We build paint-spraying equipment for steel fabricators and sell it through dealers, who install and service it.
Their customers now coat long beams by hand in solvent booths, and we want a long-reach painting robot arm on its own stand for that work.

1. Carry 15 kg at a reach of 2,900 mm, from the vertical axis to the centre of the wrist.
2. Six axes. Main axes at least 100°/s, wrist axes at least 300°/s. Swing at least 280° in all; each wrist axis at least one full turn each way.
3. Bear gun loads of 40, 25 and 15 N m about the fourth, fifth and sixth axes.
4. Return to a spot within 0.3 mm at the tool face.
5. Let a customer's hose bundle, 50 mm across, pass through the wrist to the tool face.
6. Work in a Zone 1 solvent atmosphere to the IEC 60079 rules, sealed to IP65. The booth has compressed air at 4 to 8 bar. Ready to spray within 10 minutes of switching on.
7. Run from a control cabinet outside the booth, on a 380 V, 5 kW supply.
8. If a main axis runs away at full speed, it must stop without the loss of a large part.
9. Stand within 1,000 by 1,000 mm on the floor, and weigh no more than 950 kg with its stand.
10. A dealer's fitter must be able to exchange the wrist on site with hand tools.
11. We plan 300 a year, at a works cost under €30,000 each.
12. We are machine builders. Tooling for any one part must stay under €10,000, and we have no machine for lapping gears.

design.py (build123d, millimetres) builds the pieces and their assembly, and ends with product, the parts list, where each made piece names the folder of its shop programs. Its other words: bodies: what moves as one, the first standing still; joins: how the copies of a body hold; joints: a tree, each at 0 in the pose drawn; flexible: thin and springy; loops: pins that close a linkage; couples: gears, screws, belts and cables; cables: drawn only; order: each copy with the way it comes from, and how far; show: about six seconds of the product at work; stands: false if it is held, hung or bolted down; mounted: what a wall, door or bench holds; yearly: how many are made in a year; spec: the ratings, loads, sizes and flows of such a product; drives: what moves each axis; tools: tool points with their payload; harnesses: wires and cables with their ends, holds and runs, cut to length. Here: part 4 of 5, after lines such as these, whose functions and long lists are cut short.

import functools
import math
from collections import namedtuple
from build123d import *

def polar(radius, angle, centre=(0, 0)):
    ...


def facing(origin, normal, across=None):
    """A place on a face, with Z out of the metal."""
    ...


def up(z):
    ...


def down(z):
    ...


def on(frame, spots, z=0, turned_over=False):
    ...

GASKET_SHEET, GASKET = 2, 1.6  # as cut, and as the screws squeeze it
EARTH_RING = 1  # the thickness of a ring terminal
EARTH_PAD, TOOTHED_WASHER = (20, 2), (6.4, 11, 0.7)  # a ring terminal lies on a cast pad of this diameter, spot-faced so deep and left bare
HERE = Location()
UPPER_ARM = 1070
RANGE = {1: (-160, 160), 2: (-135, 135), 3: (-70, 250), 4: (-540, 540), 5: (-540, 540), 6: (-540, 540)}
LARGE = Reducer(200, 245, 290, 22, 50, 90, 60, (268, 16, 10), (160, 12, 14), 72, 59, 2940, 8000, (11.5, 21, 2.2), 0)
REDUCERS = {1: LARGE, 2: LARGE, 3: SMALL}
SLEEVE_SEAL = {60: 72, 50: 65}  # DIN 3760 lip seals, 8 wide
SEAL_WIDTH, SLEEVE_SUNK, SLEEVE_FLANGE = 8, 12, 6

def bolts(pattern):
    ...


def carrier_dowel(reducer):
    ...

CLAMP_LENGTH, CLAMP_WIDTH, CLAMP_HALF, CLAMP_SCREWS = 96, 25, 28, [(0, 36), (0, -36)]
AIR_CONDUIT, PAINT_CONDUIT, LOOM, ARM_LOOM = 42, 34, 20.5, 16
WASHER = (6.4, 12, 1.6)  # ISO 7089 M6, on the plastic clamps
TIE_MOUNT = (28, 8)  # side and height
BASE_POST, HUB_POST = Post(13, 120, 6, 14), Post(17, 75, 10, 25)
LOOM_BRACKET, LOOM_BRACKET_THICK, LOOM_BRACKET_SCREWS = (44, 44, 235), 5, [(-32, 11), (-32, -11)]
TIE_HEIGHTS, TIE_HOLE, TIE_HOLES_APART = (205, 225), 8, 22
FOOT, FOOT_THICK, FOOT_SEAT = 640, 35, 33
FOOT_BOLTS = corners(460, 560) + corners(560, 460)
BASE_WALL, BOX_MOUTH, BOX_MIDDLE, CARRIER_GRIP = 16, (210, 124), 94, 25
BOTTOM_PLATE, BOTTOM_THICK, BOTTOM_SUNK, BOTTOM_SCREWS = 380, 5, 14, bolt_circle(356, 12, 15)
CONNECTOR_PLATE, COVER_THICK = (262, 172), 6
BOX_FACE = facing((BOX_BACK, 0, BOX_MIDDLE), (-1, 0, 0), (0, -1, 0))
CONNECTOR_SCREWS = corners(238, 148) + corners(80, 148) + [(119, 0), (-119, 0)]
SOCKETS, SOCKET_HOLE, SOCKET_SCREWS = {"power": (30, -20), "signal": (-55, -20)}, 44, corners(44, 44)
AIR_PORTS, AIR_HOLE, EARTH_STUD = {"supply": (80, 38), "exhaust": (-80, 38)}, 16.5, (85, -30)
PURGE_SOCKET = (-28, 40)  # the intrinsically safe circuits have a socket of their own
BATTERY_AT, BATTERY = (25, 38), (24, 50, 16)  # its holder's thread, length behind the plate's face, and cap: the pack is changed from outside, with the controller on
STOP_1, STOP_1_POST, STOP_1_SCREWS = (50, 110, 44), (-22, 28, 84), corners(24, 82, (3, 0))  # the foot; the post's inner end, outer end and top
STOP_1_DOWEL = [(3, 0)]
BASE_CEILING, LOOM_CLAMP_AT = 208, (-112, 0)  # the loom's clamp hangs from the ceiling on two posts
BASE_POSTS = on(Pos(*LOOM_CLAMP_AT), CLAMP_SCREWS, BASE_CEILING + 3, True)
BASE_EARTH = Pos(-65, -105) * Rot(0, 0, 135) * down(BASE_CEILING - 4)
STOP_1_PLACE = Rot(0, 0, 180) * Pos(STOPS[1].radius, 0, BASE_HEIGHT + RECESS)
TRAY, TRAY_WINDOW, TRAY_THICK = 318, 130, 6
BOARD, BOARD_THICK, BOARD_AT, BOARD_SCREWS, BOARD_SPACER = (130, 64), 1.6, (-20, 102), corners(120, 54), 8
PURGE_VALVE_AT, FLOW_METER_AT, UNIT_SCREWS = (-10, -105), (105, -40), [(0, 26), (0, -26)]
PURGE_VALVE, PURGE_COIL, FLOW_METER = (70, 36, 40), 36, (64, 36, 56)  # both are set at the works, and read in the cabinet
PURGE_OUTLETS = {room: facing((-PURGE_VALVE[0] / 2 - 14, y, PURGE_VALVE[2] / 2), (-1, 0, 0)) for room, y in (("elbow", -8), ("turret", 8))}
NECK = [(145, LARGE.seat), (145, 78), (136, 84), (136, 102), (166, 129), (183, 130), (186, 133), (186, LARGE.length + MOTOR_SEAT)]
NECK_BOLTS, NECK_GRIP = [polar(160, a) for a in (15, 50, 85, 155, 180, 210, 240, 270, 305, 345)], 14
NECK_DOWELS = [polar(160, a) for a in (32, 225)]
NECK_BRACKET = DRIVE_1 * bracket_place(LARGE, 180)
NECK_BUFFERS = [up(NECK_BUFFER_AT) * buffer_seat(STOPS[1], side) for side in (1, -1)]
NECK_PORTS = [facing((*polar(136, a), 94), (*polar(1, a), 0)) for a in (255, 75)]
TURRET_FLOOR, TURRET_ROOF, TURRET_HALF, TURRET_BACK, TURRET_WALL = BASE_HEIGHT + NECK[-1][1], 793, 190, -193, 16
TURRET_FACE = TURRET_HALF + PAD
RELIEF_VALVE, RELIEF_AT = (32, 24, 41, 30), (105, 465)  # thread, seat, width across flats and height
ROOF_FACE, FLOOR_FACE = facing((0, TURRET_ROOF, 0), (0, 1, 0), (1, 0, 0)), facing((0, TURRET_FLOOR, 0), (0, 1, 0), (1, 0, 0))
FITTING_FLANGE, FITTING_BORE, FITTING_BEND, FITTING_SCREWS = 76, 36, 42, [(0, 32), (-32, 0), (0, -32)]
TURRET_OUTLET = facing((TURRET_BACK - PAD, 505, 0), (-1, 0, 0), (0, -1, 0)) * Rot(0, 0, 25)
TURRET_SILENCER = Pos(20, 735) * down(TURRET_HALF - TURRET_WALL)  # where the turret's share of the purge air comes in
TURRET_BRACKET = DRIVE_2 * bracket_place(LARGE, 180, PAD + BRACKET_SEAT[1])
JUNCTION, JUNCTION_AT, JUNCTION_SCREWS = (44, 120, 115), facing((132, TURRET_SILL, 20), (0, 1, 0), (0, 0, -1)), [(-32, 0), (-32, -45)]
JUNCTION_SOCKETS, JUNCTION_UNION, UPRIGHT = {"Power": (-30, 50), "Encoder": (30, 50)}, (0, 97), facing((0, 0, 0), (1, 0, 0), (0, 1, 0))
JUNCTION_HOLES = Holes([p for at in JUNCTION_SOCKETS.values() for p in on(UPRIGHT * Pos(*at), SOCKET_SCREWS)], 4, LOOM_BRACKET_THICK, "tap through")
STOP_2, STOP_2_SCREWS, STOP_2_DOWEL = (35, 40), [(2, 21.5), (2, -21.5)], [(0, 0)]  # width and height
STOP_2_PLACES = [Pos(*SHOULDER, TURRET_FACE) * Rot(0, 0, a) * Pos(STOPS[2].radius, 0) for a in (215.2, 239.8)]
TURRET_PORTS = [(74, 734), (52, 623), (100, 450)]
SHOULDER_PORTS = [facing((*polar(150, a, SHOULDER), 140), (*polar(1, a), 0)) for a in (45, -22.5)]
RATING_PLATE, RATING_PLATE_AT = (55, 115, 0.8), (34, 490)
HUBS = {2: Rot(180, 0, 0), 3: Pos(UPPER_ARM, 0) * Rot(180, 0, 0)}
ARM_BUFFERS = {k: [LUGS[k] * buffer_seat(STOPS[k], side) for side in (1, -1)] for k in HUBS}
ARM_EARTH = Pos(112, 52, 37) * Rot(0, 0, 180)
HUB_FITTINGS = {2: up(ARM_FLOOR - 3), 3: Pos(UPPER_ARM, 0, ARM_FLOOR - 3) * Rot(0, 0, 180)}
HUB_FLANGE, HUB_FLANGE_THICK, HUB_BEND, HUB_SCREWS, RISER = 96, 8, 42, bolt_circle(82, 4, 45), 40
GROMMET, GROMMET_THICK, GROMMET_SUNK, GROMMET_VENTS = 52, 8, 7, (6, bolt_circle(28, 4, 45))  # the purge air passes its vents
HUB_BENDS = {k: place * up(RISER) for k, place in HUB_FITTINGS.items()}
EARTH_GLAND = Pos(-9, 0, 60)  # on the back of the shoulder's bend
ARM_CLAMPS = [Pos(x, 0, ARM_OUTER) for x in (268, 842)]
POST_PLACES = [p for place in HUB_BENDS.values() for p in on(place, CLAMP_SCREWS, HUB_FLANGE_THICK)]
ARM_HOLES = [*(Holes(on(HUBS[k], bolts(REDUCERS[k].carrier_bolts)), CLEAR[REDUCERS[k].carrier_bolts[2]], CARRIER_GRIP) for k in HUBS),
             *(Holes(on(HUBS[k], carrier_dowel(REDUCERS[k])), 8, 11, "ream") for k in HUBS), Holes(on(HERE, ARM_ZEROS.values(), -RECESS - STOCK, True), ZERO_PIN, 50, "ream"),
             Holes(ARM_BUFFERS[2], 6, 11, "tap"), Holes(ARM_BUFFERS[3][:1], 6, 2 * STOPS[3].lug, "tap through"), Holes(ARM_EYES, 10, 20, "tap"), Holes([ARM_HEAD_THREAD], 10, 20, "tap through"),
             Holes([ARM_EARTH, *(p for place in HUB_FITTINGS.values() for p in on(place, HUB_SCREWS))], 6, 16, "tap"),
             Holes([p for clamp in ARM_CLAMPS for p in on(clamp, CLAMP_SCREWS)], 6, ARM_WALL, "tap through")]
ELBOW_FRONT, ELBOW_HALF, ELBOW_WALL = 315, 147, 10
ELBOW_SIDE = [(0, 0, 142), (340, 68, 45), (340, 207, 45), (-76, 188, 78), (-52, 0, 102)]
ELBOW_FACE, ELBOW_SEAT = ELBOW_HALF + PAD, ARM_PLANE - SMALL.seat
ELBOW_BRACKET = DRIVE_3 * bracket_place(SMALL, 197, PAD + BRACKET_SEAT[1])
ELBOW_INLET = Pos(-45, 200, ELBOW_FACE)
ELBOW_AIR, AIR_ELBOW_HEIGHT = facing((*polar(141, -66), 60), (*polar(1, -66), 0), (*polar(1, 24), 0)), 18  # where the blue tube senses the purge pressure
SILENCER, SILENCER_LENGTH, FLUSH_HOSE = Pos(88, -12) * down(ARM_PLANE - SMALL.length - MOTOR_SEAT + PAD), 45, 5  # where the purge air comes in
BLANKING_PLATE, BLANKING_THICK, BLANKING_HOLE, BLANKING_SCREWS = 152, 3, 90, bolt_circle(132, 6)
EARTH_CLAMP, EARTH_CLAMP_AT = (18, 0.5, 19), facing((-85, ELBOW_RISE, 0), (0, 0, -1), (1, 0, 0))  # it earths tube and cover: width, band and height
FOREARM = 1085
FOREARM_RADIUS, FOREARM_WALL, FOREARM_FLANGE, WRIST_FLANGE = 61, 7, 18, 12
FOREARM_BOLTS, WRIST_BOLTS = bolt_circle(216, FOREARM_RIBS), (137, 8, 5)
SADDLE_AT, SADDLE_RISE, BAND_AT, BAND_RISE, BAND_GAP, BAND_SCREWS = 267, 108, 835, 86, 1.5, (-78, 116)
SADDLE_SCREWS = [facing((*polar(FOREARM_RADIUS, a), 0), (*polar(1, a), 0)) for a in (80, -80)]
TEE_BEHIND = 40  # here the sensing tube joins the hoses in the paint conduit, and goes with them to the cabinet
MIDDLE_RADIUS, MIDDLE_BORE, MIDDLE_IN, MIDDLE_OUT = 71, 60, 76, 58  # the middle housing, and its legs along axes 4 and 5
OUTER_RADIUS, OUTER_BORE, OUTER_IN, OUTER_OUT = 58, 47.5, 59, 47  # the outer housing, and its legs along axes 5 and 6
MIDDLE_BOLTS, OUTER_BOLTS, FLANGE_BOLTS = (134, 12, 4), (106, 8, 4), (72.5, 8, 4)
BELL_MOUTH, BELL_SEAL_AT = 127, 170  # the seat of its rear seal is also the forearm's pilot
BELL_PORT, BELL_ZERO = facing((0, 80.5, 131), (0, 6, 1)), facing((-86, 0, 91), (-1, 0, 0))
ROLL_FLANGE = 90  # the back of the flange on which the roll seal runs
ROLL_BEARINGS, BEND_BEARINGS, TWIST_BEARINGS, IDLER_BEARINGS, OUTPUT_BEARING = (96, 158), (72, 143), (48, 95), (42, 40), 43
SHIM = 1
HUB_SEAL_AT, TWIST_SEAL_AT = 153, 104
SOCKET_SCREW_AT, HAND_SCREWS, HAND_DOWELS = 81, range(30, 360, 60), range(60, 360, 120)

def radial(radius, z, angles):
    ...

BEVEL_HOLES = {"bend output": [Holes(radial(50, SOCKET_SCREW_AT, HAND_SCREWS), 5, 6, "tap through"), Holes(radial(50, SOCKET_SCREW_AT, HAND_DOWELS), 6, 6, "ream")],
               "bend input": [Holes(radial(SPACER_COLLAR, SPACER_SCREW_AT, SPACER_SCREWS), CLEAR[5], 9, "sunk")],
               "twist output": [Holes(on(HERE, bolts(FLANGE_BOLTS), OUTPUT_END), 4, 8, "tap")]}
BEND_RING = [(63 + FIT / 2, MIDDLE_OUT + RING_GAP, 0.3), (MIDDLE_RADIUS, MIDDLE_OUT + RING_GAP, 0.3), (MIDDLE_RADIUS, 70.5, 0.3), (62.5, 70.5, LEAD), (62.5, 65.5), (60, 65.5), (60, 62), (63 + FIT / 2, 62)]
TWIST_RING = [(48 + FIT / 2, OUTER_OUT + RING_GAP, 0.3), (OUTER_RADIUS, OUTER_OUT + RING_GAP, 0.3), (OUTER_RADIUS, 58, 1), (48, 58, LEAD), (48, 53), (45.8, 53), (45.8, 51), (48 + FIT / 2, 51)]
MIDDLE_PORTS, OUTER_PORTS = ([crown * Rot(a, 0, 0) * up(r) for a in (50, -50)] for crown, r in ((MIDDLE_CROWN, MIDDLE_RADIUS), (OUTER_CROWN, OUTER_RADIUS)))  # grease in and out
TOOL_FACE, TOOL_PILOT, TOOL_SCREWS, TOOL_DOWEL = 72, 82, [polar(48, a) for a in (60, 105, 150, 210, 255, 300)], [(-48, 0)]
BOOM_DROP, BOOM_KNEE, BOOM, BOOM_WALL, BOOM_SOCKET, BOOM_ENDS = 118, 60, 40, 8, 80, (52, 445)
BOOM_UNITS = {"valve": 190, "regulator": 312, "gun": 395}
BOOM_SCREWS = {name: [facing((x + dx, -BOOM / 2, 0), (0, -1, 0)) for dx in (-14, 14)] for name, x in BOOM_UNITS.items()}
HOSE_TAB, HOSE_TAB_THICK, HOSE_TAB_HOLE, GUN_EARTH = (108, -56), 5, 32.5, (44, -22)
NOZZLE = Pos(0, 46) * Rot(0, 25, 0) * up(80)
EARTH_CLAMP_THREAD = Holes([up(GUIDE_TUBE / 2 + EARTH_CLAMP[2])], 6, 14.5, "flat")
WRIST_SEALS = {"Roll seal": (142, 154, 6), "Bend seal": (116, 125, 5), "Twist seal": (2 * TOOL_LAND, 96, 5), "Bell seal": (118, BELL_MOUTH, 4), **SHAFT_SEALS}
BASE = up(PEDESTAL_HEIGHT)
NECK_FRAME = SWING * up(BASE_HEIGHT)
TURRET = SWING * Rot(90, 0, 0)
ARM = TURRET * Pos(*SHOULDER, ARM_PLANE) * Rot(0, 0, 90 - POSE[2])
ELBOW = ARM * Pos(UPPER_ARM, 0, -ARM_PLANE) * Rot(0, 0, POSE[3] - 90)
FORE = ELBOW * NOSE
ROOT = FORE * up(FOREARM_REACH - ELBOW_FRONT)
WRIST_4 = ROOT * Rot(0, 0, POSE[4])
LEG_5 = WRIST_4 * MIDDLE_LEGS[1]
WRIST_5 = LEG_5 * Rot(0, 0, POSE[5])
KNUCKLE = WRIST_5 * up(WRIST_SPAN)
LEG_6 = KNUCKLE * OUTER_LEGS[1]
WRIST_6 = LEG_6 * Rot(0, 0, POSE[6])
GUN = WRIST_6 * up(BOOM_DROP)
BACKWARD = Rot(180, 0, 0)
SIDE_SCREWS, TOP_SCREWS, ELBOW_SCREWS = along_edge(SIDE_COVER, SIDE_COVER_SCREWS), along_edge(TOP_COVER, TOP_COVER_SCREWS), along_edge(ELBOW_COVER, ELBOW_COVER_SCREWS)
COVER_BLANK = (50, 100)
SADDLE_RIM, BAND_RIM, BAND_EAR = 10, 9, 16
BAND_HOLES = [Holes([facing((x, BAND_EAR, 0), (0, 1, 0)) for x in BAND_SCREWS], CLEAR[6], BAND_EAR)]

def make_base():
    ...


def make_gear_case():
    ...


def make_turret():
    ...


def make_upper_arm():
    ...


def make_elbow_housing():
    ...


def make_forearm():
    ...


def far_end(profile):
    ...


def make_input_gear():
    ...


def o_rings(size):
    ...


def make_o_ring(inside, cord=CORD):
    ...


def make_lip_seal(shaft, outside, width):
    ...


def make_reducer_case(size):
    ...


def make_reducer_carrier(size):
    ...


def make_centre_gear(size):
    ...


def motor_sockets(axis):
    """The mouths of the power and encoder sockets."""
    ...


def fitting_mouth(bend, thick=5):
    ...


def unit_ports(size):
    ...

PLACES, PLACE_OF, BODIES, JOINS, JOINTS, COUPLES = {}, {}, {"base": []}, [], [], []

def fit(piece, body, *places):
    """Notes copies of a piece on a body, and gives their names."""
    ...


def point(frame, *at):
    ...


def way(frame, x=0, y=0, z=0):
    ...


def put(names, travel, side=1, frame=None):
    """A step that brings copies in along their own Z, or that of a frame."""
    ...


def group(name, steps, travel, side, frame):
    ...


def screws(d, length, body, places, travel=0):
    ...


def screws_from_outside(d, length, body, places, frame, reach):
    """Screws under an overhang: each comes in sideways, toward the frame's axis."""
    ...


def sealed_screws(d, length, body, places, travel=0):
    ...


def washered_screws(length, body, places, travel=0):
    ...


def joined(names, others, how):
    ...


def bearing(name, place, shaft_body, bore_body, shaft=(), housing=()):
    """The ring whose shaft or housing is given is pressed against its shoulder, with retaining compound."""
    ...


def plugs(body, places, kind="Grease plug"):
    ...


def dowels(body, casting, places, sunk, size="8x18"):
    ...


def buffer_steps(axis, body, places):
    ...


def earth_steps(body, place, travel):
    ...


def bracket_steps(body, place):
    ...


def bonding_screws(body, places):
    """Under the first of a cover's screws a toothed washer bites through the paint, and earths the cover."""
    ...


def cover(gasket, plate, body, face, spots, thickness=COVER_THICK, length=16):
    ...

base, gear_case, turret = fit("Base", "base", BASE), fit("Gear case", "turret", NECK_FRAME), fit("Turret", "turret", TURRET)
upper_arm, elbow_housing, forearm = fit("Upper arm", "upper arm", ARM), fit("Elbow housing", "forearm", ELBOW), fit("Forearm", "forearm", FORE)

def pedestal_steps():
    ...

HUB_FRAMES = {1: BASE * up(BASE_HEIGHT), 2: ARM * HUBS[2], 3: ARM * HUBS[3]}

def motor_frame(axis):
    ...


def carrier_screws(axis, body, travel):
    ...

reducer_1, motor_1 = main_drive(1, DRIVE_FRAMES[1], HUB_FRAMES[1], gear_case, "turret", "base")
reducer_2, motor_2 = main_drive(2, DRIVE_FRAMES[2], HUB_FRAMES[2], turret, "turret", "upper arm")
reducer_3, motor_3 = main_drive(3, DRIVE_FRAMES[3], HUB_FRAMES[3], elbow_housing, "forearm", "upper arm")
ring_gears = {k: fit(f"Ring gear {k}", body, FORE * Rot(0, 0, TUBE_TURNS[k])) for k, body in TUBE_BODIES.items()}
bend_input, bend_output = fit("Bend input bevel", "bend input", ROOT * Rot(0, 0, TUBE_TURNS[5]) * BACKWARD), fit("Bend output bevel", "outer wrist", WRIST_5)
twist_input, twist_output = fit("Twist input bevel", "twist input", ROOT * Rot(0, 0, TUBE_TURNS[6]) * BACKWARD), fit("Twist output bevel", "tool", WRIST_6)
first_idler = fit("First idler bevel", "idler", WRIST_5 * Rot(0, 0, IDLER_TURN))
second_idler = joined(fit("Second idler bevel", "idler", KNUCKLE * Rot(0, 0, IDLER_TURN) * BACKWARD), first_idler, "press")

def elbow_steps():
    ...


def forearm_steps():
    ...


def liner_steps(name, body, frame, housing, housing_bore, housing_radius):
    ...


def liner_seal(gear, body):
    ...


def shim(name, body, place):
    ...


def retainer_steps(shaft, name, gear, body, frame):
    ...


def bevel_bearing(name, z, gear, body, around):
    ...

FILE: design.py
def wrist_steps():
    back, middle, outer = WRIST_4 * BACKWARD, "middle wrist", "outer wrist"
    bell, hub = fit("Wrist bell", "forearm", ROOT * BACKWARD), fit("Roll hub", middle, back)
    bend_ring, twist_ring = fit("Bend clamp ring", middle, LEG_5), fit("Twist clamp ring", outer, LEG_6)
    middle_housing, outer_housing = fit("Middle housing", middle, WRIST_4), fit("Outer housing", outer, KNUCKLE)
    near, far = (bevel_bearing("7005", z, twist_input, "twist input", "bend input") for z in TWIST_BEARINGS)
    twist = [{"put": twist_input}, liner_seal(twist_input, "twist input"), shim("Twist shim", "twist input", back * up(TWIST_BEARINGS[0] - SHIM)),
             near, put(fit("Twist spacer", "bend input", PLACE_OF[bend_input[0]]), 90), far, *retainer_steps(70, "Twist shim", twist_input, "twist input", back)]
    bend = [{"put": bend_input}, put(joined(fit("Shaft seal 70", "bend input", back * up(TWIST_SEAL_AT)), bend_input, "press"), 90, -1), *group("twist input", twist, 110, -1, back),
            *(put([name], 25) for name in fit("Sunk screw M5x12", "bend input", *(PLACE_OF[bend_input[0]] * p * up(-0.4) for p in BEVEL_HOLES["bend input"][0].places))),
            shim("Bend shim", "bend input", back * up(BEND_BEARINGS[0] - SHIM)), bevel_bearing("9008", BEND_BEARINGS[0], bend_input, "bend input", middle)]
    inputs = [{"put": hub}, *group("bend input", bend, 140, -1, back), bevel_bearing("8005", BEND_BEARINGS[1], bend_input, "bend input", middle), *retainer_steps(80, "Bearing shim", bend_input, "bend input", back),
              put(joined(fit("Hub seal", middle, back * up(HUB_SEAL_AT)), hub, "press"), 60)]
    first, second = (bevel_bearing("8005", z, gear, "idler", outer) for z, gear in zip(IDLER_BEARINGS, (first_idler, second_idler)))
    idler = [{"put": first_idler}, liner_seal(first_idler, "idler"), shim("Bearing shim", "idler", LEG_5 * up(IDLER_BEARINGS[0] - SHIM)), first, put(fit("Idler sleeve", outer, WRIST_5), 50),
             *group("second idler", [{"put": second_idler}, liner_seal(second_idler, "idler"), second], 50, 1, LEG_5)]
    output = [{"put": twist_output}, liner_seal(twist_output, "tool"), shim("Bearing shim", "tool", LEG_6 * up(OUTPUT_BEARING - SHIM)),
              put(bearing("8008", LEG_6 * up(OUTPUT_BEARING), "tool", outer, housing=outer_housing), 30)]
    hand = [{"put": outer_housing}, *liner_steps("Outer liner", outer, KNUCKLE * Rot(0, 0, 180), outer_housing, OUTER_BORE, OUTER_RADIUS), *group("twist output", output, 50, 1, LEG_6),
            put(twist_ring, 30), screws(4, 20, outer, on(LEG_6, bolts(OUTER_BOLTS), far_end(TWIST_RING))),
            put(joined(fit("Twist seal", outer, LEG_6 * up(53)), twist_ring, "press"), 20), put(fit("Tool flange", "tool", WRIST_6), 30),
            screws(4, 16, "tool", on(WRIST_6, bolts(FLANGE_BOLTS), 65)), *plugs(outer, [KNUCKLE * p for p in OUTER_PORTS])]
    root = [{"put": bell}, put(bearing("11008", back * up(ROLL_BEARINGS[0]), middle, "forearm", housing=bell), 40, -1),
            put(joined(fit("Roll seal", "forearm", ROOT * up(-86)), bell, "press"), 20), *plugs("forearm", [ROOT * BACKWARD * BELL_PORT])]
    pins = joined(fit("Pull dowel 6x16", outer, *(WRIST_5 * p for p in radial(OUTER_RADIUS - 0.3, SOCKET_SCREW_AT, HAND_DOWELS))), bend_output, "press")
    return [{"put": middle_housing}, *liner_steps("Middle liner", middle, WRIST_4, middle_housing, MIDDLE_BORE, MIDDLE_RADIUS), *plugs(middle, [WRIST_4 * p for p in MIDDLE_PORTS]),
            *group("wrist inputs", inputs, 80, 1, back), screws(4, 25, middle, on(back, bolts(MIDDLE_BOLTS), ROLL_FLANGE), 130),
            *group("bend output", [{"put": bend_output}, put(bearing("11008", LEG_5 * up(54), outer, middle, housing=middle_housing), 60)], 60, 1, LEG_5),
            put(bend_ring, 60), screws(4, 20, middle, on(LEG_5, bolts(MIDDLE_BOLTS), far_end(BEND_RING)), 60),
            put(joined(fit("Bend seal", middle, LEG_5 * up(far_end(BEND_RING) - WRIST_SEALS["Bend seal"][2])), bend_ring, "press"), 50), put(fit("Bend nut", outer, WRIST_5 * up(62)), 50),
            *group("idler", idler, 90, 1, LEG_5), *group("hand", hand, 60, 1, LEG_5),
            *(put([name], 25) for name in pins + fit("Sunk screw M5x12", outer, *(WRIST_5 * p for p in radial(OUTER_RADIUS - 0.4, SOCKET_SCREW_AT, HAND_SCREWS)))),
            *group("bell", root, 130, 1, back), put(fit("Roll spacer", middle, back * up(ROLL_BEARINGS[0] + 8)), 110), shim("Roll shim", middle, back * up(ROLL_BEARINGS[1] - SHIM)),
            put(bearing("11008", back * up(ROLL_BEARINGS[1]), middle, "forearm", housing=bell), 60), put(joined(fit("Bell seal", "forearm", ROOT * BACKWARD * up(BELL_SEAL_AT)), bell, "press"), 50),
            put(fit("Lock nut", middle, back * up(ROLL_BEARINGS[1] + 8)), 50)]


def clamp(piece, body, place, travel=60):
    """The steps that fit the lower half and the upper."""
    return put(fit(piece, body, place * BACKWARD), travel, -1), put(fit(piece, body, place), travel)


BOTTOM = BASE * up(BOTTOM_SUNK - GASKET)
TRAY_TOP = BOTTOM * up(TRAY_THICK)
BASE_CLAMP = BASE * Pos(*LOOM_CLAMP_AT) * down(BASE_POSTS[0].position.Z - BASE_POST.length - CLAMP_HALF)
BRACKETS = {"neck": NECK_FRAME * NECK_BRACKET, "shoulder": TURRET * TURRET_BRACKET, "elbow": ELBOW * ELBOW_BRACKET}
SHOULDER_CLAMP, ELBOW_CLAMP = (ARM * Pos(x, 0, POST_PLACES[0].position.Z + HUB_POST.length + CLAMP_HALF) for x in (0, UPPER_ARM))
SADDLE_CLAMP = FORE * facing((SADDLE_RISE, 0, SADDLE_AT), (1, 0, 0), (0, 0, 1))
TEE = SADDLE_CLAMP * facing((-TEE_BEHIND, 0, 0), (1, 0, 0), (0, -1, 0))
PANEL = BASE * BOX_FACE * up(GASKET + COVER_THICK)
JUNCTION_FACE = TURRET * JUNCTION_AT * UPRIGHT


def junction_steps():
    foot, sockets = TURRET * JUNCTION_AT, [name for kind, at in JUNCTION_SOCKETS.items() for name in fit(f"{kind} socket", "turret", JUNCTION_FACE * Pos(*at))]
    steps = [{"put": fit("Junction bracket", "turret", foot)}, put(sockets, 40), screws(4, 10, "turret", [foot * p * up(4) for p in JUNCTION_HOLES.places], 40),
             put(fit("Hose union", "turret", *on(JUNCTION_FACE, [JUNCTION_UNION])), 40), put(fit("Panel nut M16", "turret", *on(JUNCTION_FACE, [JUNCTION_UNION], -LOOM_BRACKET_THICK, True)), 30)]
    return [{"group": "junction", "steps": steps}, {"put": ["@junction"], "path": [way(foot, z=120), way(foot, 300)]}, screws(6, 16, "turret", on(foot, JUNCTION_SCREWS, LOOM_BRACKET_THICK), 150)]


def turret_steps():
    outlet, stops = TURRET * TURRET_OUTLET, [TURRET * p for p in STOP_2_PLACES]
    return [{"put": gear_case}, *reducer_1, *motor_1, *plugs("turret", [NECK_FRAME * p for p in NECK_PORTS]), *bracket_steps("turret", BRACKETS["neck"]),
            dowels("turret", gear_case, on(NECK_FRAME, NECK_DOWELS, NECK[-1][1]), 9), put(turret, 250, 1, HERE),
            screws(12, 35, "turret", on(NECK_FRAME, NECK_BOLTS, NECK[-1][1] - NECK_GRIP, True), 180), *buffer_steps(1, "turret", [NECK_FRAME * p for p in NECK_BUFFERS]),
            *junction_steps(), *reducer_2, *motor_2, *bracket_steps("turret", BRACKETS["shoulder"]),
            *plugs("turret", on(TURRET, TURRET_PORTS, TURRET_HALF), "Port plug"), *plugs("turret", [TURRET * p for p in SHOULDER_PORTS]),
            dowels("turret", turret, [p for stop in stops for p in on(stop, STOP_2_DOWEL)], 20, "20x40"), put(fit("Shoulder stop", "turret", *stops), 60),
            screws(12, 45, "turret", [p for stop in stops for p in on(stop, STOP_2_SCREWS, STOP_2[1] - 12)]),
            put(fit("Elbow fitting", "turret", outlet), 30), screws(4, 12, "turret", on(outlet, FITTING_SCREWS, 5), 90),
            put(joined(fit("Rating plate", "turret", TURRET * Pos(*RATING_PLATE_AT, TURRET_HALF)), turret, "glue"), 60)]


def bottom_steps():
    board, plate = TRAY_TOP * Pos(*BOARD_AT), fit("Bottom plate", "base", BOTTOM * up(-BOTTOM_THICK))
    steps = [{"put": plate}, put(joined(fit("Tray", "base", BOTTOM), plate, "weld"), 20), put(fit("Board spacer", "base", *on(board, BOARD_SCREWS)), 20),
             put(fit("Encoder board", "base", board * up(BOARD_SPACER)), 20), screws(3, 14, "base", on(board, BOARD_SCREWS, BOARD_SPACER + BOARD_THICK)),
             put(joined(fit("Tie mount", "base", BATTERY_TIES[1]), ["Tray-1"], "glue"), 20)]
    for piece, at in (("Purge valve", PURGE_VALVE_AT), ("Flow meter", FLOW_METER_AT)):
        steps += [put(fit(piece, "base", TRAY_TOP * Pos(*at)), 90), screws(4, 10, "base", on(TRAY_TOP * Pos(*at), UNIT_SCREWS, 5), 90)]
    return [put(fit("Bottom gasket", "base", BASE * up(BOTTOM_SUNK - GASKET_SHEET)), 30, -1), *group("bottom plate", steps, 120, -1, BOTTOM), *bonding_screws("base", on(BOTTOM, BOTTOM_SCREWS, -BOTTOM_THICK, True))]


def panel_steps():
    stud = PANEL * Pos(*EARTH_STUD) * down(-COVER_THICK)
    over_ring = stud * up(TOOTHED_WASHER[2] + EARTH_RING)
    steps = [{"put": fit("Connector plate", "base", PANEL * up(-COVER_THICK))},
             put(fit("Power socket", "base", PANEL * Pos(*SOCKETS["power"])) + fit("Signal socket", "base", PANEL * Pos(*SOCKETS["signal"])), 40),
             *sealed_screws(4, 10, "base", [p for at in SOCKETS.values() for p in on(PANEL * Pos(*at), SOCKET_SCREWS, 4)], 40),
             put(fit("Air fitting", "base", *on(PANEL, AIR_PORTS.values())) + fit("Purge socket", "base", PANEL * Pos(*PURGE_SOCKET)), 50),
             put(fit("Panel nut M16", "base", *on(PANEL, [*AIR_PORTS.values(), PURGE_SOCKET], -COVER_THICK, True)), 30),
             put(fit("Encoder battery", "base", PANEL * Pos(*BATTERY_AT)), 70), put(fit("Panel nut M24", "base", *on(PANEL, [BATTERY_AT], -COVER_THICK, True)), 60),
             *sealed_screws(6, 20, "base", on(PANEL, [EARTH_STUD])), put(fit("Toothed washer", "base", stud), 30),
             put(fit("Washer M6", "base", over_ring), 30), put(fit("Nut M6", "base", over_ring * up(WASHER[2])), 30)]
    return [put(fit("Connector gasket", "base", BASE * BOX_FACE), 30), *group("connector plate", steps, 60, 1, PANEL), screws(6, 16, "base", on(PANEL, CONNECTOR_SCREWS))]


HOSE_GLAND = GUN * Pos(*HOSE_TAB) * down(-HOSE_TAB_THICK / 2)
GUN_STUD = GUN * Pos(*HOSE_TAB) * Pos(*GUN_EARTH, HOSE_TAB_THICK / 2)


def gun_steps():
    flange, tab = fit("Gun flange", "tool", WRIST_6), fit("Hose tab", "tool", GUN * Pos(*HOSE_TAB, -HOSE_TAB_THICK / 2))
    stub = joined(fit("Boom stub", "tool", GUN * BACKWARD), flange, "weld")  # TIG welds
    socket = joined(fit("Boom socket", "tool", GUN * Rot(0, 90, 0)), stub, "weld")
    boom = joined(fit("Boom", "tool", GUN), socket + tab, "weld")
    steps = [{"put": stub}, put(socket, 60), put(flange, 30, -1), {"put": boom, "from": way(GUN, 1), "travel": 60}, {"put": tab, "from": way(GUN, y=-1), "travel": 60}]
    for name, piece in (("valve", "Paint valve"), ("regulator", "Paint regulator"), ("gun", "Spray gun")):
        steps += [{"put": fit(piece, "tool", GUN * Pos(BOOM_UNITS[name], 0)), "from": way(GUN, y=1), "travel": 90}, screws(6, 50, "tool", [GUN * p for p in BOOM_SCREWS[name]])]
    steps.append(put(joined(fit("Boom cap", "tool", GUN * facing((BOOM_ENDS[1], 0, 0), (1, 0, 0))), boom, "press"), 40))
    steps += [put(fit("Hose gland", "tool", HOSE_GLAND), 70), put(fit("Hose gland nut", "tool", HOSE_GLAND * down(-HOSE_TAB_THICK)), 50)]
    over_ring = GUN_STUD * up(TOOTHED_WASHER[2] + EARTH_RING)
    steps += [screws(6, 16, "tool", [GUN_STUD * down(-HOSE_TAB_THICK)]), put(fit("Toothed washer", "tool", GUN_STUD), 30),
              put(fit("Washer M6", "tool", over_ring), 30), put(fit("Nut M6", "tool", over_ring * up(WASHER[2])), 30)]
    return [put(joined(fit("Dowel 6x16", "tool", *on(WRIST_6, TOOL_DOWEL, TOOL_FACE - 8.5)), ["Tool flange-1"], "press"), 20),
            *group("gun", steps, 40, 1, GUN), screws(6, 16, "tool", on(WRIST_6, TOOL_SCREWS, TOOL_FACE + 8), 100)]


# Tie mounts for the loom in the duct and under the elbow's roof, and for the battery's lead
DUCT_TIE = BASE * Pos(-235, 0, BOX_MIDDLE - BOX_MOUTH[1] / 2)
BATTERY_TIES = [DUCT_TIE * Pos(0, 58), TRAY_TOP * Pos(-105, 52)]
ROOF_TIE = ELBOW * Pos(*ELBOW_SIDE[3][:2]) * Rot(0, 0, -1.9) * Pos(0, ELBOW_SIDE[3][2] - ELBOW_WALL) * Rot(88.8, 0, 0) * Pos(16, -16)
TUBE_EARTH = ELBOW * EARTH_CLAMP_AT * EARTH_CLAMP_THREAD.places[0]


def dress_steps():
    band = FORE * up(BAND_AT)
    ears = [band * p for p in BAND_HOLES[0].places]
    fittings = [ARM * place for place in HUB_BENDS.values()]
    saddle, cap = clamp("Loom clamp", "base", BASE_CLAMP, 110)
    steps = [put(fit("Hub riser", "upper arm", *(ARM * place for place in HUB_FITTINGS.values())), 150), put(fit("Loom grommet", "upper arm", *(p * up(-GROMMET_SUNK) for p in fittings)), 150),
             put(fit("Shoulder bend", "upper arm", fittings[0]) + fit("Elbow bend", "upper arm", fittings[1]), 150),
             screws(6, 60, "upper arm", [p for place in fittings for p in on(place, HUB_SCREWS, HUB_FLANGE_THICK)], 170),
             {"put": fit("Loom conduit", "upper arm", fittings[0] * fitting_mouth(HUB_BEND, HUB_FLANGE_THICK) * up(5)), "in_place": "threaded"},
             put(fit("Hub post", "upper arm", *(ARM * p for p in POST_PLACES)), 150), put(fit("Post", "base", *(BASE * p for p in BASE_POSTS)), 240), saddle,
             put(joined(fit("Silencer", "forearm", ELBOW * SILENCER), elbow_housing, "glue"), 290),
             {"put": joined(fit("Silencer", "turret", TURRET * TURRET_SILENCER), turret, "glue"), "path": [way(TURRET, z=-100), way(TURRET, y=150)]},
             {"put": joined(fit("Tie mount", "forearm", ROOF_TIE), elbow_housing, "glue"), "path": [way(ROOF_TIE, z=40), way(ELBOW, z=-170)]},
             {"put": joined(fit("Tie mount", "base", DUCT_TIE, BATTERY_TIES[0]), base, "glue"), "path": [way(BASE, z=20), way(BASE, -200)]},
             cap, *washered_screws(70, "base", on(BASE_CLAMP, CLAMP_SCREWS, CLAMP_HALF), 120), *earth_steps("base", BASE * BASE_EARTH, 240), *earth_steps("upper arm", ARM * ARM_EARTH, 150),
             *earth_steps("forearm", TUBE_EARTH, 130)]
    for place in (SHOULDER_CLAMP, ELBOW_CLAMP):
        steps += [*clamp("Air conduit clamp", "upper arm", place), *washered_screws(70, "upper arm", on(place, CLAMP_SCREWS, CLAMP_HALF))]
    for place in ARM_CLAMPS:
        steps += [*clamp("Paint conduit clamp", "upper arm", ARM * place * up(CLAMP_HALF)), *washered_screws(70, "upper arm", on(ARM * place, CLAMP_SCREWS, 2 * CLAMP_HALF))]
    return [*steps, put(fit("Hose saddle", "forearm", FORE * up(SADDLE_AT)), 90, 1, SADDLE_CLAMP),
            *(put([name], 30) for name in fit("Sunk screw M5x18", "forearm", *(FORE * up(SADDLE_AT) * p * up(SADDLE_RIM - 0.4) for p in SADDLE_SCREWS))),
            put(fit("Conduit tee", "forearm", TEE), 60, 1, SADDLE_CLAMP),
            put(fit("Paint conduit clamp", "forearm", SADDLE_CLAMP), 40), *washered_screws(40, "forearm", on(SADDLE_CLAMP, CLAMP_SCREWS, CLAMP_HALF)),
            *({"put": fit("Band clamp", "forearm", band * turn), "from": way(band * turn, y=1), "travel": 90} for turn in (HERE, BACKWARD)),
            *washered_screws(45, "forearm", ears, 100), put(fit("Washer M6", "forearm", *(p * down(-2 * BAND_EAR) for p in ears)), 70),
            put(fit("Nut M6", "forearm", *(p * down(-2 * BAND_EAR - WASHER[2]) for p in ears)), 70), put(fit("Air elbow", "forearm", ELBOW * ELBOW_AIR), 40)]


def robot_steps():
    arm = [{"put": upper_arm}, dowels("upper arm", upper_arm, [p for k in HUBS for p in on(HUB_FRAMES[k], carrier_dowel(REDUCERS[k]))], 9),
           *(step for k in HUBS for step in buffer_steps(k, "upper arm", [ARM * p for p in ARM_BUFFERS[k]]))]
    stop = BASE * STOP_1_PLACE
    far_side = ELBOW * down(-ELBOW_FACE - GASKET - COVER_THICK) * Pos(COVER_BLANK[0], -COVER_BLANK[1])
    return [{"put": base}, dowels("base", base, on(stop, STOP_1_DOWEL), 20, "20x40"), put(fit("Swing stop", "base", stop), 30), screws(12, 50, "base", on(stop, STOP_1_SCREWS, STOP_1[2] - 12)),
            dowels("base", base, on(HUB_FRAMES[1], carrier_dowel(LARGE)), 9), *group("turret", turret_steps(), 60, 1, HERE), carrier_screws(1, "base", 280),
            *group("upper arm", arm, 80, 1, ARM), carrier_screws(2, "upper arm", 190), *group("elbow", elbow_steps(), 80, -1, ELBOW), carrier_screws(3, "upper arm", 190),
            *forearm_steps(), *group("wrist", wrist_steps(), 140, 1, FORE), *screws_from_outside(5, 25, "forearm", on(FORE, bolts(WRIST_BOLTS), FOREARM - WRIST_FLANGE, True), FORE, 60),
            *gun_steps(), *dress_steps(), *bottom_steps(), *panel_steps(),
            *cover("Top gasket", "Top cover", "turret", TURRET * ROOF_FACE, TOP_SCREWS),
            *far_cover("Side gasket", "Side cover", "turret", TURRET * up(-TURRET_FACE), SIDE_SCREWS, relief_steps()),
            *far_cover("Elbow gasket", "Elbow cover", "forearm", ELBOW * up(-ELBOW_FACE), ELBOW_SCREWS),
            *cover("Blanking gasket", "Blanking plate", "forearm", far_side, BLANKING_SCREWS, BLANKING_THICK, 12)]


def far_cover(gasket, plate, body, face, spots, fittings=()):
    lid = fit(plate, body, face * up(-GASKET - COVER_THICK))
    return [put(fit(gasket, body, face * up(-GASKET_SHEET)), 30, -1), *(group(plate.lower(), [{"put": lid}, *fittings], 40, -1, face) if fittings else [put(lid, 30, -1)]),
            *bonding_screws(body, on(face, spots, -GASKET - COVER_THICK, True))]


def relief_steps():
    outside = TURRET * Pos(*RELIEF_AT) * down(-TURRET_FACE - GASKET - COVER_THICK)
    return put(fit("Relief valve", "turret", outside), 40), put(fit("Panel nut M32", "turret", outside * down(-COVER_THICK)), 30)


ORDER = [*pedestal_steps(), *group("robot", robot_steps(), 60, 1, HERE), *screws_from_outside(20, 60, "base", on(BASE, FOOT_BOLTS, FOOT_SEAT), BASE, 100)]


# ======== Wiring
# 3 x 400 V from the cabinet's six servo drives, by the power socket: motor 1 6.5 A, motor 2 11.5 A, motor 3 5.5 A, wrist motors 1.8 A at most.
# 24 V from the cabinet's six brake outputs, by the power socket: 0.9 A at most each. The stop circuit cuts both, and the brakes close.
# 5 V 0.7 A and six RS-485 pairs from the drives, by the signal socket and the encoder board, to the encoders.
# Each encoder cable's screen has a pin of its own at the board, and goes on by the signal socket to the cabinet's earth.
# Three intrinsically safe circuits are live before the purge has run. Two come from the purge control, by the purge socket, to the purge valve (0.03 A) and the flow meter's switch.
# The third is the turn counters' 3.6 V: fuse and resistor are potted in with the cell (36 mA at most), three diodes on the board keep the 5 V from it, and it runs inside earthed screens throughout.
# Other fuses and the barriers are in the cabinet. Each motor earths its housing; connector plate, base, upper arm, guide tube and gun boom have a lead of their own, on a toothed washer.
# The valve lets in 200 l/min of purge air, by two hoses in the loom: one ends in the top of the turret, the other in the elbow, whose air comes back by the air conduit and the loom conduit.
# All of it goes down the sleeve of axis 1, and out by the flow meter and a thin-walled hose.
# The looms twist only where they lie straight on an axis between two holds. There they have no braid, so that each core twists by itself, and they are laid untwisted at the middle of the range:
# 365 degrees a metre each way on axis 1, 335 on axis 2 and 420 on axis 3. The thickest cable is 4 mm across, and bears 450.

MOTOR_WIRES = {1: (1.5, 6.5), 2: (2.5, 11.5), 3: (1, 5.5), 4: (0.5, 1.8), 5: (0.5, 1.8), 6: (0.5, 1)}  # mm2 and amps
MOTOR_PLUGS, WRIST_PLUGS = {1: ("M23 6", "M17 7"), 2: ("M23 6", "M17 7"), 3: ("M17 6", "M17 7")}, ("Mini-Fit 2x3", "Micro-Fit 2x4")  # power and encoder
ARM_AXES, EARTH_WIRE = (3, 4, 5, 6), "2.5 mm2 PTFE flex green-yellow"


def end(copy, by, frame, **more):
    return {"on": copy, "by": by, "at": point(frame), "out": way(frame, z=1), "row": way(frame, 1), **more}


def held(frame, at=(0, 0, 0), along=(1, 0, 0), **how):
    return {"at": point(frame, *at), "along": way(frame, *along), **how}


def led(frame, *spots):
    return [point(frame, *at) for at in spots]


def motor_copy(axis, part="motor"):
    if axis in REDUCERS:
        return f"{part.capitalize()} {axis}-1"
    return f"Twist {part}-1" if axis == 6 else f"Wrist {part}-{axis - 3}"


def behind_panel(name, poles):
    return end("Connector plate-1", f"M40 {poles}", PANEL * Pos(*SOCKETS[name]) * down(-18), drawn="Power socket-2" if name == "power" else "Signal socket-1", amps=16 if name == "power" else 5, fitted_in_place=True)


def earth_ring(copy, frame, barrel):
    return {"on": copy, "by": "ring M6", "at": point(frame, 0, 0, TOOTHED_WASHER[2]), "out": way(frame, 1), "row": way(frame, z=1), "mm2": barrel}


def motor_ends(axes):
    ends = {}
    for axis in axes:
        for (name, mouth), plug in zip(motor_sockets(axis).items(), MOTOR_PLUGS.get(axis, WRIST_PLUGS)):
            ends[f"{name} {axis}"] = end(motor_copy(axis), plug, motor_frame(axis) * mouth, keyed="numbered sleeve, and the length of its branch", fitted_in_place=True)
            if axis == 3:  # angled plugs
                ends[f"{name} {axis}"].update(exit=way(motor_frame(axis), y=-1), row=way(motor_frame(axis), z=1))
    return ends


def motor_wires(axis, source, sink):
    """Source and sink are an end, and how many motors come before this one on it."""
    (mm2, amps), brake = MOTOR_WIRES[axis], 0.9 if axis in REDUCERS else 0.4
    cores = [(f"U{axis}", mm2, "brown", amps), (f"V{axis}", mm2, "black", amps), (f"W{axis}", mm2, "grey", amps), ("PE", mm2, "green-yellow", 0),
             (f"BRAKE{axis}+", 0.5, "red", brake), (f"BRAKE{axis}-", 0.5, "blue", brake)]
    return [[net, *(f"{name}.{len(cores) * before + pin}" for name, before in (source, sink)), f"{size} mm2 PTFE flex 600 V {colour}", load] for pin, (net, size, colour, load) in enumerate(cores, 1)]


def encoder_cable(axis, source, sink):
    cores = (("+5V", "red", 0.11), ("GND", "black", 0.11), ("VBAT", "orange", 0.001), ("GND", "brown", 0.001), (f"A{axis}", "blue", 0.02), (f"B{axis}", "white", 0.02), ("SCREEN", "grey", 0))
    return {"kind": "6x0.14 screened twisted-pair torsion robot cable", "d": 4, "from": source[0], "to": sink[0],
            "cores": [[net, *(str(len(cores) * before + pin) for _, before in (source, sink)), colour, load] for pin, (net, colour, load) in enumerate(cores, 1)]}


def bracket_ties(name, bundle):
    return {f"{name} {n}": held(BRACKETS[name], (bundle / 2 + 0.2, 0, z), (0, 0, 1), tie=f"Loom bracket-{list(BRACKETS).index(name) + 1}") for n, z in enumerate(TIE_HEIGHTS, 1)}


def braided(*runs):
    return [{"via": via, "cover": "braid"} for via in runs]

def turret_harness():
    """From the base through axis 1 to motors 1 and 2 and the junction."""
    stud = PANEL * Pos(*EARTH_STUD) * Rot(0, 0, 90) * down(-COVER_THICK)
    power, encoder, union = on(JUNCTION_FACE, [*JUNCTION_SOCKETS.values(), JUNCTION_UNION], -18, True)
    ends = {"X1": behind_panel("power", 37), "earth": earth_ring("Connector plate-1", stud, 6), "base earth": earth_ring("Base-1", BASE * BASE_EARTH, 6),
            **{f"{room} air": end("Purge valve-1", "fitting", TRAY_TOP * Pos(*PURGE_VALVE_AT) * outlet) for room, outlet in PURGE_OUTLETS.items()},
            "union": end("Hose union-1", "fitting", union), "flush": end("Silencer-2", "fitting", TURRET * TURRET_SILENCER * up(SILENCER_LENGTH)),
            "X4": end("Junction bracket-1", "M40 37", power, drawn="Power socket-1", amps=16, fitted_in_place=True),
            "X5": end("Junction bracket-1", "M23 28", encoder, drawn="Encoder socket-1", amps=5, fitted_in_place=True),
            **motor_ends((1, 2)), **{f"J{axis}": {"board": "Encoder board-1", "ref": f"J{axis}", "keyed": "numbered sleeve"} for axis in RANGE}}
    earths = ("X1.37", "earth.1", "base earth.1", "X4.25")
    wires = [["PE", a, b, EARTH_WIRE] for a, b in zip(earths, earths[1:])]
    cables = [{"kind": "blue PU hose", "d": FLUSH_HOSE, "from": source, "to": sink} for source, sink in (("elbow air", "union"), ("turret air", "flush"))]
    for axis in RANGE:
        wires += motor_wires(axis, ("X1", axis - 1), ("X4", axis - 3) if axis in ARM_AXES else (f"power {axis}", 0))
        cables.append(encoder_cable(axis, (f"J{axis}", 0), ("X5", axis - 3) if axis in ARM_AXES else (f"encoder {axis}", 0)))
    holds = {**bracket_ties("neck", LOOM), "duct": held(DUCT_TIE, (0, 0, TIE_MOUNT[1] + LOOM / 2), tie="Tie mount-2"), "base": held(BASE_CLAMP, by="Loom clamp-2", after="Loom clamp-2"),
             "board": held(BASE, (-105, 92, 131)), "fork": held(TURRET, (8, 645, 15), (0, 1, 0)), "junction": held(TURRET, (70, 505, 135))}
    runs = [*braided(["X1", 205, "duct"], ["board", 365, *led(BASE, (-200, 55, 128), (-285, 25, 112), (-295, 8, 63)), "duct"], ["duct", 124, "base"], ["neck 1", 20, "neck 2", 35, "fork"],
                     ["fork", 480, *led(TURRET, (15, 685, 40), (45, 645, 68), (55, 565, 30), (105, 548, -40), (130, 545, -105), (110, 545, -150)), "power 1"],
                     ["fork", 280, *led(TURRET, (-25, 705, 0), (-70, 685, -60), (-45, 655, -105)), "power 2"],
                     ["fork", 380, *led(TURRET, (0, 705, 55), (-10, 670, 120), (0, 560, 138)), "junction"], ["junction", 170, *led(TURRET, (140, 480, 115)), "X4"]),
            ["base", 620, *led(BASE, (-35, 0, 82), (0, 0, 170), (0, 0, 300), (0, 0, 400)), "neck 1"], ["junction", 115, "X5"], ["junction", 125, "union"],
            ["earth", 255, *led(BASE, (-375, -80, 110), (-310, -40, 70)), "duct"], *([f"J{axis}", 100 + 12 * axis, "board"] for axis in RANGE),
            ["fork", 400, *led(TURRET, (25, 690, 0), (50, 640, -25), (62, 565, -45), (110, 570, -90), (85, 575, -145)), "encoder 1"],
            ["fork", 340, *led(TURRET, (-20, 715, -10), (-60, 705, -90), (-30, 665, -150)), "encoder 2"],
            ["duct", 300, *led(BASE, (-165, -20, 100), (-135, -45, 175)), "base earth"], ["elbow air", 330, *led(BASE, (-150, -103, 52), (-198, -48, 68), (-160, -8, 65)), "base"],
            ["turret air", 300, *led(BASE, (-145, -87, 52), (-185, -42, 62), (-158, -8, 62)), "base"], ["fork", 165, *led(TURRET, (15, 715, 35), (20, 735, 85)), "flush"]]
    return {"name": "Turret", "after": "Tie mount-2", "ends": ends, "holds": holds, "runs": runs, "wires": wires, "cables": cables}


def arm_harness():
    """From the junction through axes 2 and 3 to the motors in the elbow."""
    power, encoder = on(JUNCTION_FACE, JUNCTION_SOCKETS.values(), 24)
    ends = {"P4": end("Power socket-1", "M40 37", power, amps=16, fitted_in_place=True), "P5": end("Encoder socket-1", "M23 28", encoder, amps=5, fitted_in_place=True),
            "union": end("Hose union-1", "fitting", JUNCTION_FACE * Pos(*JUNCTION_UNION, 18)), "flush": end("Silencer-1", "fitting", ELBOW * SILENCER * up(SILENCER_LENGTH)),
            "arm earth": {**earth_ring("Upper arm-1", ARM * ARM_EARTH, 2.5), "fitted_in_place": True}, "tube earth": earth_ring("Earth clamp-1", TUBE_EARTH, 1.5), **motor_ends(ARM_AXES)}
    wires = [["PE", "P4.25", "arm earth.1", EARTH_WIRE], ["PE", "P4.25", "tube earth.1", "1 mm2 PTFE flex green-yellow"]]
    cables = [{"kind": "blue PU hose", "d": FLUSH_HOSE, "from": "union", "to": "flush"}]
    for k, axis in enumerate(ARM_AXES):
        wires += motor_wires(axis, ("P4", k), (f"power {axis}", 0))
        cables.append(encoder_cable(axis, ("P5", k), (f"encoder {axis}", 0)))
    holds = {**bracket_ties("shoulder", ARM_LOOM), **bracket_ties("elbow", ARM_LOOM),
             **{f"hub {axis}": held(ARM * place, (0, 0, GROMMET_THICK / 2 - GROMMET_SUNK), (0, 0, 1), by=f"Loom grommet-{axis - 1}") for axis, place in HUB_BENDS.items()},
             "gland": held(ARM * HUB_BENDS[2] * EARTH_GLAND, (0, 0, -8), (0, 0, 1), by="Shoulder bend-1"),
             "plugs": held(TURRET, (215, 520, -150), (0.6, 0.8, 0)), "spread": held(ELBOW, (85, -20, -132)), "top": held(ROOF_TIE, (0, 0, TIE_MOUNT[1] + 5), tie="Tie mount-1")}
    runs = [*braided(["P4", 110, "plugs"], ["plugs", 175, *led(TURRET, (248, 605, -172)), "shoulder 2", 20, "shoulder 1"],
                     ["hub 2", 1130, *led(ARM, (13, 0, 104), *((x, 0, 117) for x in range(55, UPPER_ARM, 120)), (UPPER_ARM - 13, 0, 104)), "hub 3"],
                     ["elbow 1", 20, "elbow 2", 100, *led(ELBOW, (45, -14, -140)), "spread"],
                     ["spread", 500, *led(ELBOW, (128, 25, -120), (70, 85, -118), (-30, 150, -112), (-105, 205, -70), (-105, 232, -28)), "top"],
                     ["spread", 295, *led(ELBOW, (118, -35, -90), (70, -66, -52), (0, -72, -45)), "power 3"]),
            ["shoulder 1", 425, *led(ARM, (0, 0, -150), (0, 0, 0)), "hub 2"], ["hub 3", 405, *led(ARM, (UPPER_ARM, 0, 0), (UPPER_ARM, 0, -130)), "elbow 1"],
            ["P5", 170, *led(TURRET, (150, 472, -150)), "plugs"], ["union", 200, *led(TURRET, (150, 505, -100)), "plugs"],
            ["hub 2", 60, "gland", 235, *led(ARM, (-9, 22, 142), (20, 58, 115), (55, 58, 50)), "arm earth"],
            ["spread", 320, *led(ELBOW, (120, 25, -108), (60, 95, -90), (-20, 128, -62)), "tube earth"], ["spread", 240, *led(ELBOW, (130, -15, -70), (100, -12, 10)), "flush"],
            ["spread", 280, *led(ELBOW, (122, -42, -108), (65, -66, -86), (0, -58, -85)), "encoder 3"],
            *(["spread", length, *led(ELBOW, (128, 15, -124)), f"{name} 6"] for name, length in (("power", 190), ("encoder", 220))),
            ["top", 135, "power 4"], ["top", 120, "encoder 4"], ["top", 120, "power 5"], ["top", 100, "encoder 5"]]
    return {"name": "Arm", "after": "Tie mount-2", "ends": ends, "holds": holds, "runs": runs, "wires": wires, "cables": cables}


def base_harness():
    nets = ["+5V_IN", *(f"A{axis}" for axis in RANGE), "SCREEN", "GND", *(f"B{axis}" for axis in RANGE)]
    colours = "red white green grey blue violet orange grey black brown yellow pink white grey blue".split()
    cable = {"kind": "14x0.5 screened twisted-pair cable", "d": 10, "from": "X2", "to": "J7",
             "cores": [[net, str(pin), str(pin), colour, 0.7 if pin % 8 == 1 else 0.02] for pin, (net, colour) in enumerate(zip(nets, colours), 1)]}
    return {"name": "Base", "after": "@bottom plate", "ends": {"X2": behind_panel("signal", 19), "J7": {"board": "Encoder board-1", "ref": "J7"}}, "cables": [cable],
            "runs": [["X2", 435, *led(BASE, (-295, 62, 80)), "J7"]]}


def purge_harness():
    ends = {"X3": end("Connector plate-1", "M12 4", PANEL * Pos(*PURGE_SOCKET) * down(-18), drawn="Purge socket-1", fitted_in_place=True),
            "valve": end("Purge valve-1", "M8 3", TRAY_TOP * Pos(*PURGE_VALVE_AT) * unit_ports(PURGE_VALVE)["socket"], keyed="three poles"),
            "meter": end("Flow meter-1", "M8 4", TRAY_TOP * Pos(*FLOW_METER_AT) * unit_ports(FLOW_METER)["socket"], keyed="four poles")}
    cables = [{"kind": "2x0.5 blue cable", "d": 5, "from": "X3", "to": unit, "cores": [[f"{net}+", str(pin), "1", "brown", amps], [f"{net}-", str(pin + 1), "3", "blue", amps]]}
              for unit, net, pin, amps in (("valve", "PURGE", 1, 0.03), ("meter", "FLOW", 3, 0.01))]
    return {"name": "Purge control", "after": "@bottom plate", "ends": ends, "holds": {"fork": held(BASE, (-240, 5, 142))}, "cables": cables,
            "runs": [["X3", 150, "fork"], ["fork", 340, *led(BASE, (-112, -66, 150)), "valve"], ["fork", 470, *led(BASE, (-112, 56, 110), (20, 45, 115)), "meter"]]}


def battery_lead():
    ends = {"cell": end("Encoder battery-1", "JST XH 3", PANEL * Pos(*BATTERY_AT) * down(-BATTERY[1])), "J8": {"board": "Encoder board-1", "ref": "J8"}}
    holds = {f"tie {k}": held(place, (0, 0, TIE_MOUNT[1] + 2), tie=f"Tie mount-{k + 2}") for k, place in enumerate(BATTERY_TIES, 1)}
    cable = {"kind": "2x0.25 blue screened cable", "d": 4, "from": "cell", "to": "J8",
             "cores": [["CELL", "1", "1", "red", 0.01], ["GND", "2", "2", "black", 0.01], ["SCREEN", "3", "3", "grey", 0]]}
    return {"name": "Battery", "after": "@bottom plate", "ends": ends, "holds": holds, "cables": [cable],
            "runs": [["cell", 215, *led(BASE, (-315, 20, 90), (-290, 50, 48)), "tie 1", 135, "tie 2", 210, *led(BASE, (-20, 48, 45), (25, 70, 75)), "J8"]]}


AIR_HOSES = {"supply": "blue PU hose", "exhaust": "blue thin-walled PU hose, bore 8"}  # the wide bore keeps a purge under the relief valve's pressure


def air_hose(name, copy, unit, at, size, *run):
    ends = {"panel": end(f"Air fitting-{copy}", "fitting", PANEL * Pos(*AIR_PORTS[name]) * down(-18)), "unit": end(unit, "fitting", TRAY_TOP * Pos(*at) * unit_ports(size)["air"])}
    return {"name": f"Purge {name}", "after": "@bottom plate", "ends": ends, "runs": [["panel", *run, "unit"]], "cables": [{"kind": AIR_HOSES[name], "d": 10, "from": "panel", "to": "unit"}]}


def booth_hose(name, copy, length, *spots):
    """It goes on through the booth's wall."""
    ends = {"panel": end(f"Air fitting-{copy}", "fitting", PANEL * Pos(*AIR_PORTS[name], 18)), "floor": {"by": "open", "at": list(spots[-1]), "out": [0, -1, 0]}}
    return {"name": f"Booth {name}", "ends": ends, "runs": [["panel", length, *map(list, spots[:-1]), "floor"]], "cables": [{"kind": AIR_HOSES[name], "d": 10, "from": "panel", "to": "floor"}]}


def gun_hose(name, d, first, length, *spots, to):
    ends = {side: end(copy, "fitting", GUN * mouth) for side, (copy, mouth) in (("in", first), ("out", to))}
    return {"name": name, "ends": ends, "runs": [["in", length, *led(GUN, *spots), "out"]], "cables": [{"kind": "black PA hose", "d": d, "from": "in", "to": "out"}]}


def gland_port(angle, radius=11):
    return "Hose gland-1", Pos(*polar(radius, angle, HOSE_TAB), 15.5)


def valve_port(x, y):
    return "Paint valve-1", Pos(BOOM_UNITS["valve"] + x, y, 20)


def far_port(copy, unit, x, y, z):
    return copy, facing((BOOM_UNITS[unit] + x, y, z), (0, -1, 0))


def gun_earth():
    """It comes down the paint conduit from the booth's earth bar."""
    copy, mouth = gland_port(240)
    ends = {"conduit": end(copy, "lead", GUN * mouth), "boom": earth_ring("Hose tab-1", GUN_STUD * Rot(0, 0, 185), 4)}
    return {"name": "Gun earth", "ends": ends, "runs": [["conduit", 105, *led(GUN, (98, -82, 36), (104, -90, 12)), "boom"]], "wires": [["PE", "conduit.1", "boom.1", "4 mm2 flex green-yellow"]]}


def regulator_port(angle):
    return "Paint regulator-1", Pos(BOOM_UNITS["regulator"], 40) * Rot(0, angle, 0) * up(44)


HARNESSES = [turret_harness(), arm_harness(), base_harness(), purge_harness(), battery_lead(),
             air_hose("supply", 1, "Purge valve-1", PURGE_VALVE_AT, PURGE_VALVE, 415, *led(BASE, (-200, -72, 132))),
             air_hose("exhaust", 2, "Flow meter-1", FLOW_METER_AT, FLOW_METER, 570, *led(BASE, (-200, 75, 150), (0, 55, 165))),
             booth_hose("supply", 1, 905, (-495, -80, 635), (-530, -60, 480), (-505, -20, 300), (-490, 40, 110), (-520, 240, 8)),
             booth_hose("exhaust", 2, 895, (-475, 80, 640), (-490, 90, 480), (-465, 120, 300), (-470, 190, 90), (-480, 380, 8)),
             gun_hose("Paint to valve", 8, gland_port(0, 0), 215, (140, -6, 82), to=valve_port(-18, 43)),
             gun_hose("Paint to regulator", 8, valve_port(18, 43), 150, (245, 42, 80), to=regulator_port(-25)),
             gun_hose("Paint to gun", 8, regulator_port(-5), 140, (345, 43, 92), to=("Spray gun-1", Pos(BOOM_UNITS["gun"], 0) * NOZZLE * Pos(-19, 19, -30) * Rot(0, -45, 0))),
             gun_hose("Solvent", 6, gland_port(60), 145, (136, -8, 62), to=valve_port(-29, 31)),
             gun_hose("Flush pilot", 4, gland_port(10), 200, (145, -52, 42), (172, -42, -5), (172, -10, -44), to=far_port("Paint valve-1", "valve", -18, 30, -44)),
             gun_hose("Regulator pilot", 4, gland_port(-30), 285, (150, -58, 48), (230, -34, 10), (300, -22, -30), to=far_port("Paint regulator-1", "regulator", 0, 24, -33)),
             gun_hose("Trigger air", 4, gland_port(-70), 370, (150, -64, 54), (260, -30, 28), (385, -18, 32), to=far_port("Spray gun-1", "gun", 15, 24, 32)), gun_earth()]


def hose(diameter, finish, *stretches):
    return {"d": diameter, "finish": finish, "through": [[body, point(frame, *at)] for body, frame, *spots in stretches for at in spots]}


# The outer dress: the air conduit between the purged rooms of turret and elbow, the paint conduit, the pressure-sensing tube, and the hoses for atomising air and the paint valve's pilot.
# The air conduit's loops, 1,070 long at the shoulder and 880 at the elbow, follow the whole ranges of axes 2 and 3, which take 1,030 and 800
# The paint conduit's loop of 1,080 follows half a turn of any wrist axis each way. The two thin hoses leave it just before the gun's gland, and reach their ports however it bends there.
# For full turns of the wrist the hoses go through the guide tube, the wrist's bore and the outlet in the boom's socket. The dress is only drawn as it hangs, not laid as a harness
BREAKOUT = (112, -75, -170)  # in the gun's frame
BLACK_HOSE, BLUE_HOSE = "#1b1b1d plastic", "#2447b5 plastic"
HOSES = [hose(AIR_CONDUIT, BLACK_HOSE, ("turret", TURRET * TURRET_OUTLET * fitting_mouth(FITTING_BEND), (0, 0, 8), (0, 0, 40)), ("turret", TURRET, (-210, 352, 125), (-158, 314, 230), (-105, 300, 440), (0, 318, 540)),
              ("upper arm", ARM, (-315, 15, 315), (-200, -5, 268)), ("upper arm", SHOULDER_CLAMP, (-30, 0, 0), (20, 0, 0)),
              ("upper arm", ARM, (105, -30, 158), (195, -50, 108), (300, -48, 96), (535, -45, 96), (800, -45, 96), (900, -48, 108), (975, -28, 158)),
              ("upper arm", ELBOW_CLAMP, (-20, 0, 0), (15, 0, 0), (66, -6, 20), (88, -16, 74), (84, -22, 175)),
              ("forearm", ELBOW, (-33, 102, 655), (-29, 155, 678), (-25, 209, 655), (-24, 232, 595), (-34, 218, 430), (-43, 203, 290)), ("forearm", ELBOW * ELBOW_INLET, (0, 0, 55), (0, 0, 14))),
         hose(PAINT_CONDUIT, BLACK_HOSE, ("base", HERE, (-520, -600, 17), (-330, -600, 22), (-184, -600, 102), (-49, -600, 255), (29, -590, 420)),
              ("turret", HERE, (111, -570, 585), (219, -540, 763), (290, -500, 936), (349, -460, 1115)), ("upper arm", ARM, (70, -70, 215)),
              *(("upper arm", ARM * clamp_at * up(CLAMP_HALF), (-40, 0, 0), (0, 0, 0), (40, 0, 0)) for clamp_at in ARM_CLAMPS),
              ("upper arm", ARM, (1000, -52, 220)), ("forearm", ELBOW, (48, 128, 420), (15, 250, 305), (-48, 305, 180), (33, 296, 45), (177, 296, 10), (371, 270, 0)),
              ("forearm", SADDLE_CLAMP, (-65, 0, 0), (-15, 0, 0), (40, 0, 0)), ("forearm", FORE, (88, 0, 480), (80, 0, 700), (BAND_RISE, 0, BAND_AT - 20), (BAND_RISE, 0, BAND_AT + 25)),
              ("forearm", FORE, (86, -90, 985), (95, -335, 1025), (115, -430, 1130), (135, -380, 1260)), ("tool", GUN, BREAKOUT), ("tool", HOSE_GLAND, (0, 0, 75), (0, 0, 34))),
         hose(10, BLUE_HOSE, ("forearm", ELBOW * ELBOW_AIR, (10, 0, AIR_ELBOW_HEIGHT), (40, 0, AIR_ELBOW_HEIGHT)),
              ("forearm", ELBOW, (178, -85, 70), (320, 5, 90), (370, 130, 135), (470, 210, 100)), ("forearm", TEE, (55, 0, 0), (20, 0, 0))),
         hose(10, BLACK_HOSE, ("tool", GUN, BREAKOUT, (150, 20, -180), (215, 105, -170), (295, 115, -112), (365, 62, -68), (384, 46, -30))),
         hose(10, BLACK_HOSE, ("tool", GUN, BREAKOUT, (126, 15, -202), (165, 76, -182), (199, 68, -114), (208, 43, -50)))]


def copies(piece, shape):
    return [place * shape for place in PLACES[piece]]


if __name__ == "__main__":
    assembly = Compound(children=[
        *copies("Base", make_base()),  # Base
        *copies("Gear case", make_gear_case()),  # Gear case
        *copies("Turret", make_turret()),  # Turret
        *copies("Upper arm", make_upper_arm()),  # Upper arm
        *copies("Elbow housing", make_elbow_housing()),  # Elbow housing
        *copies("Forearm", make_forearm()),  # Forearm
        *copies("Large reducer carrier", make_reducer_carrier(LARGE)),  # Large reducer carrier
        *copies("Large centre gear", make_centre_gear(LARGE)),  # Large centre gear
        *copies("Input gear", make_input_gear()),  # Input gear
        *copies("Lip seal 60", make_lip_seal(60, SLEEVE_SEAL[60], SEAL_WIDTH)),  # Lip seal 60
        *copies("Large reducer case", make_reducer_case(LARGE)),  # Large reducer case
        *copies("Large sleeve O ring", make_o_ring(o_rings(LARGE)["sleeve"])),  # Large sleeve O ring
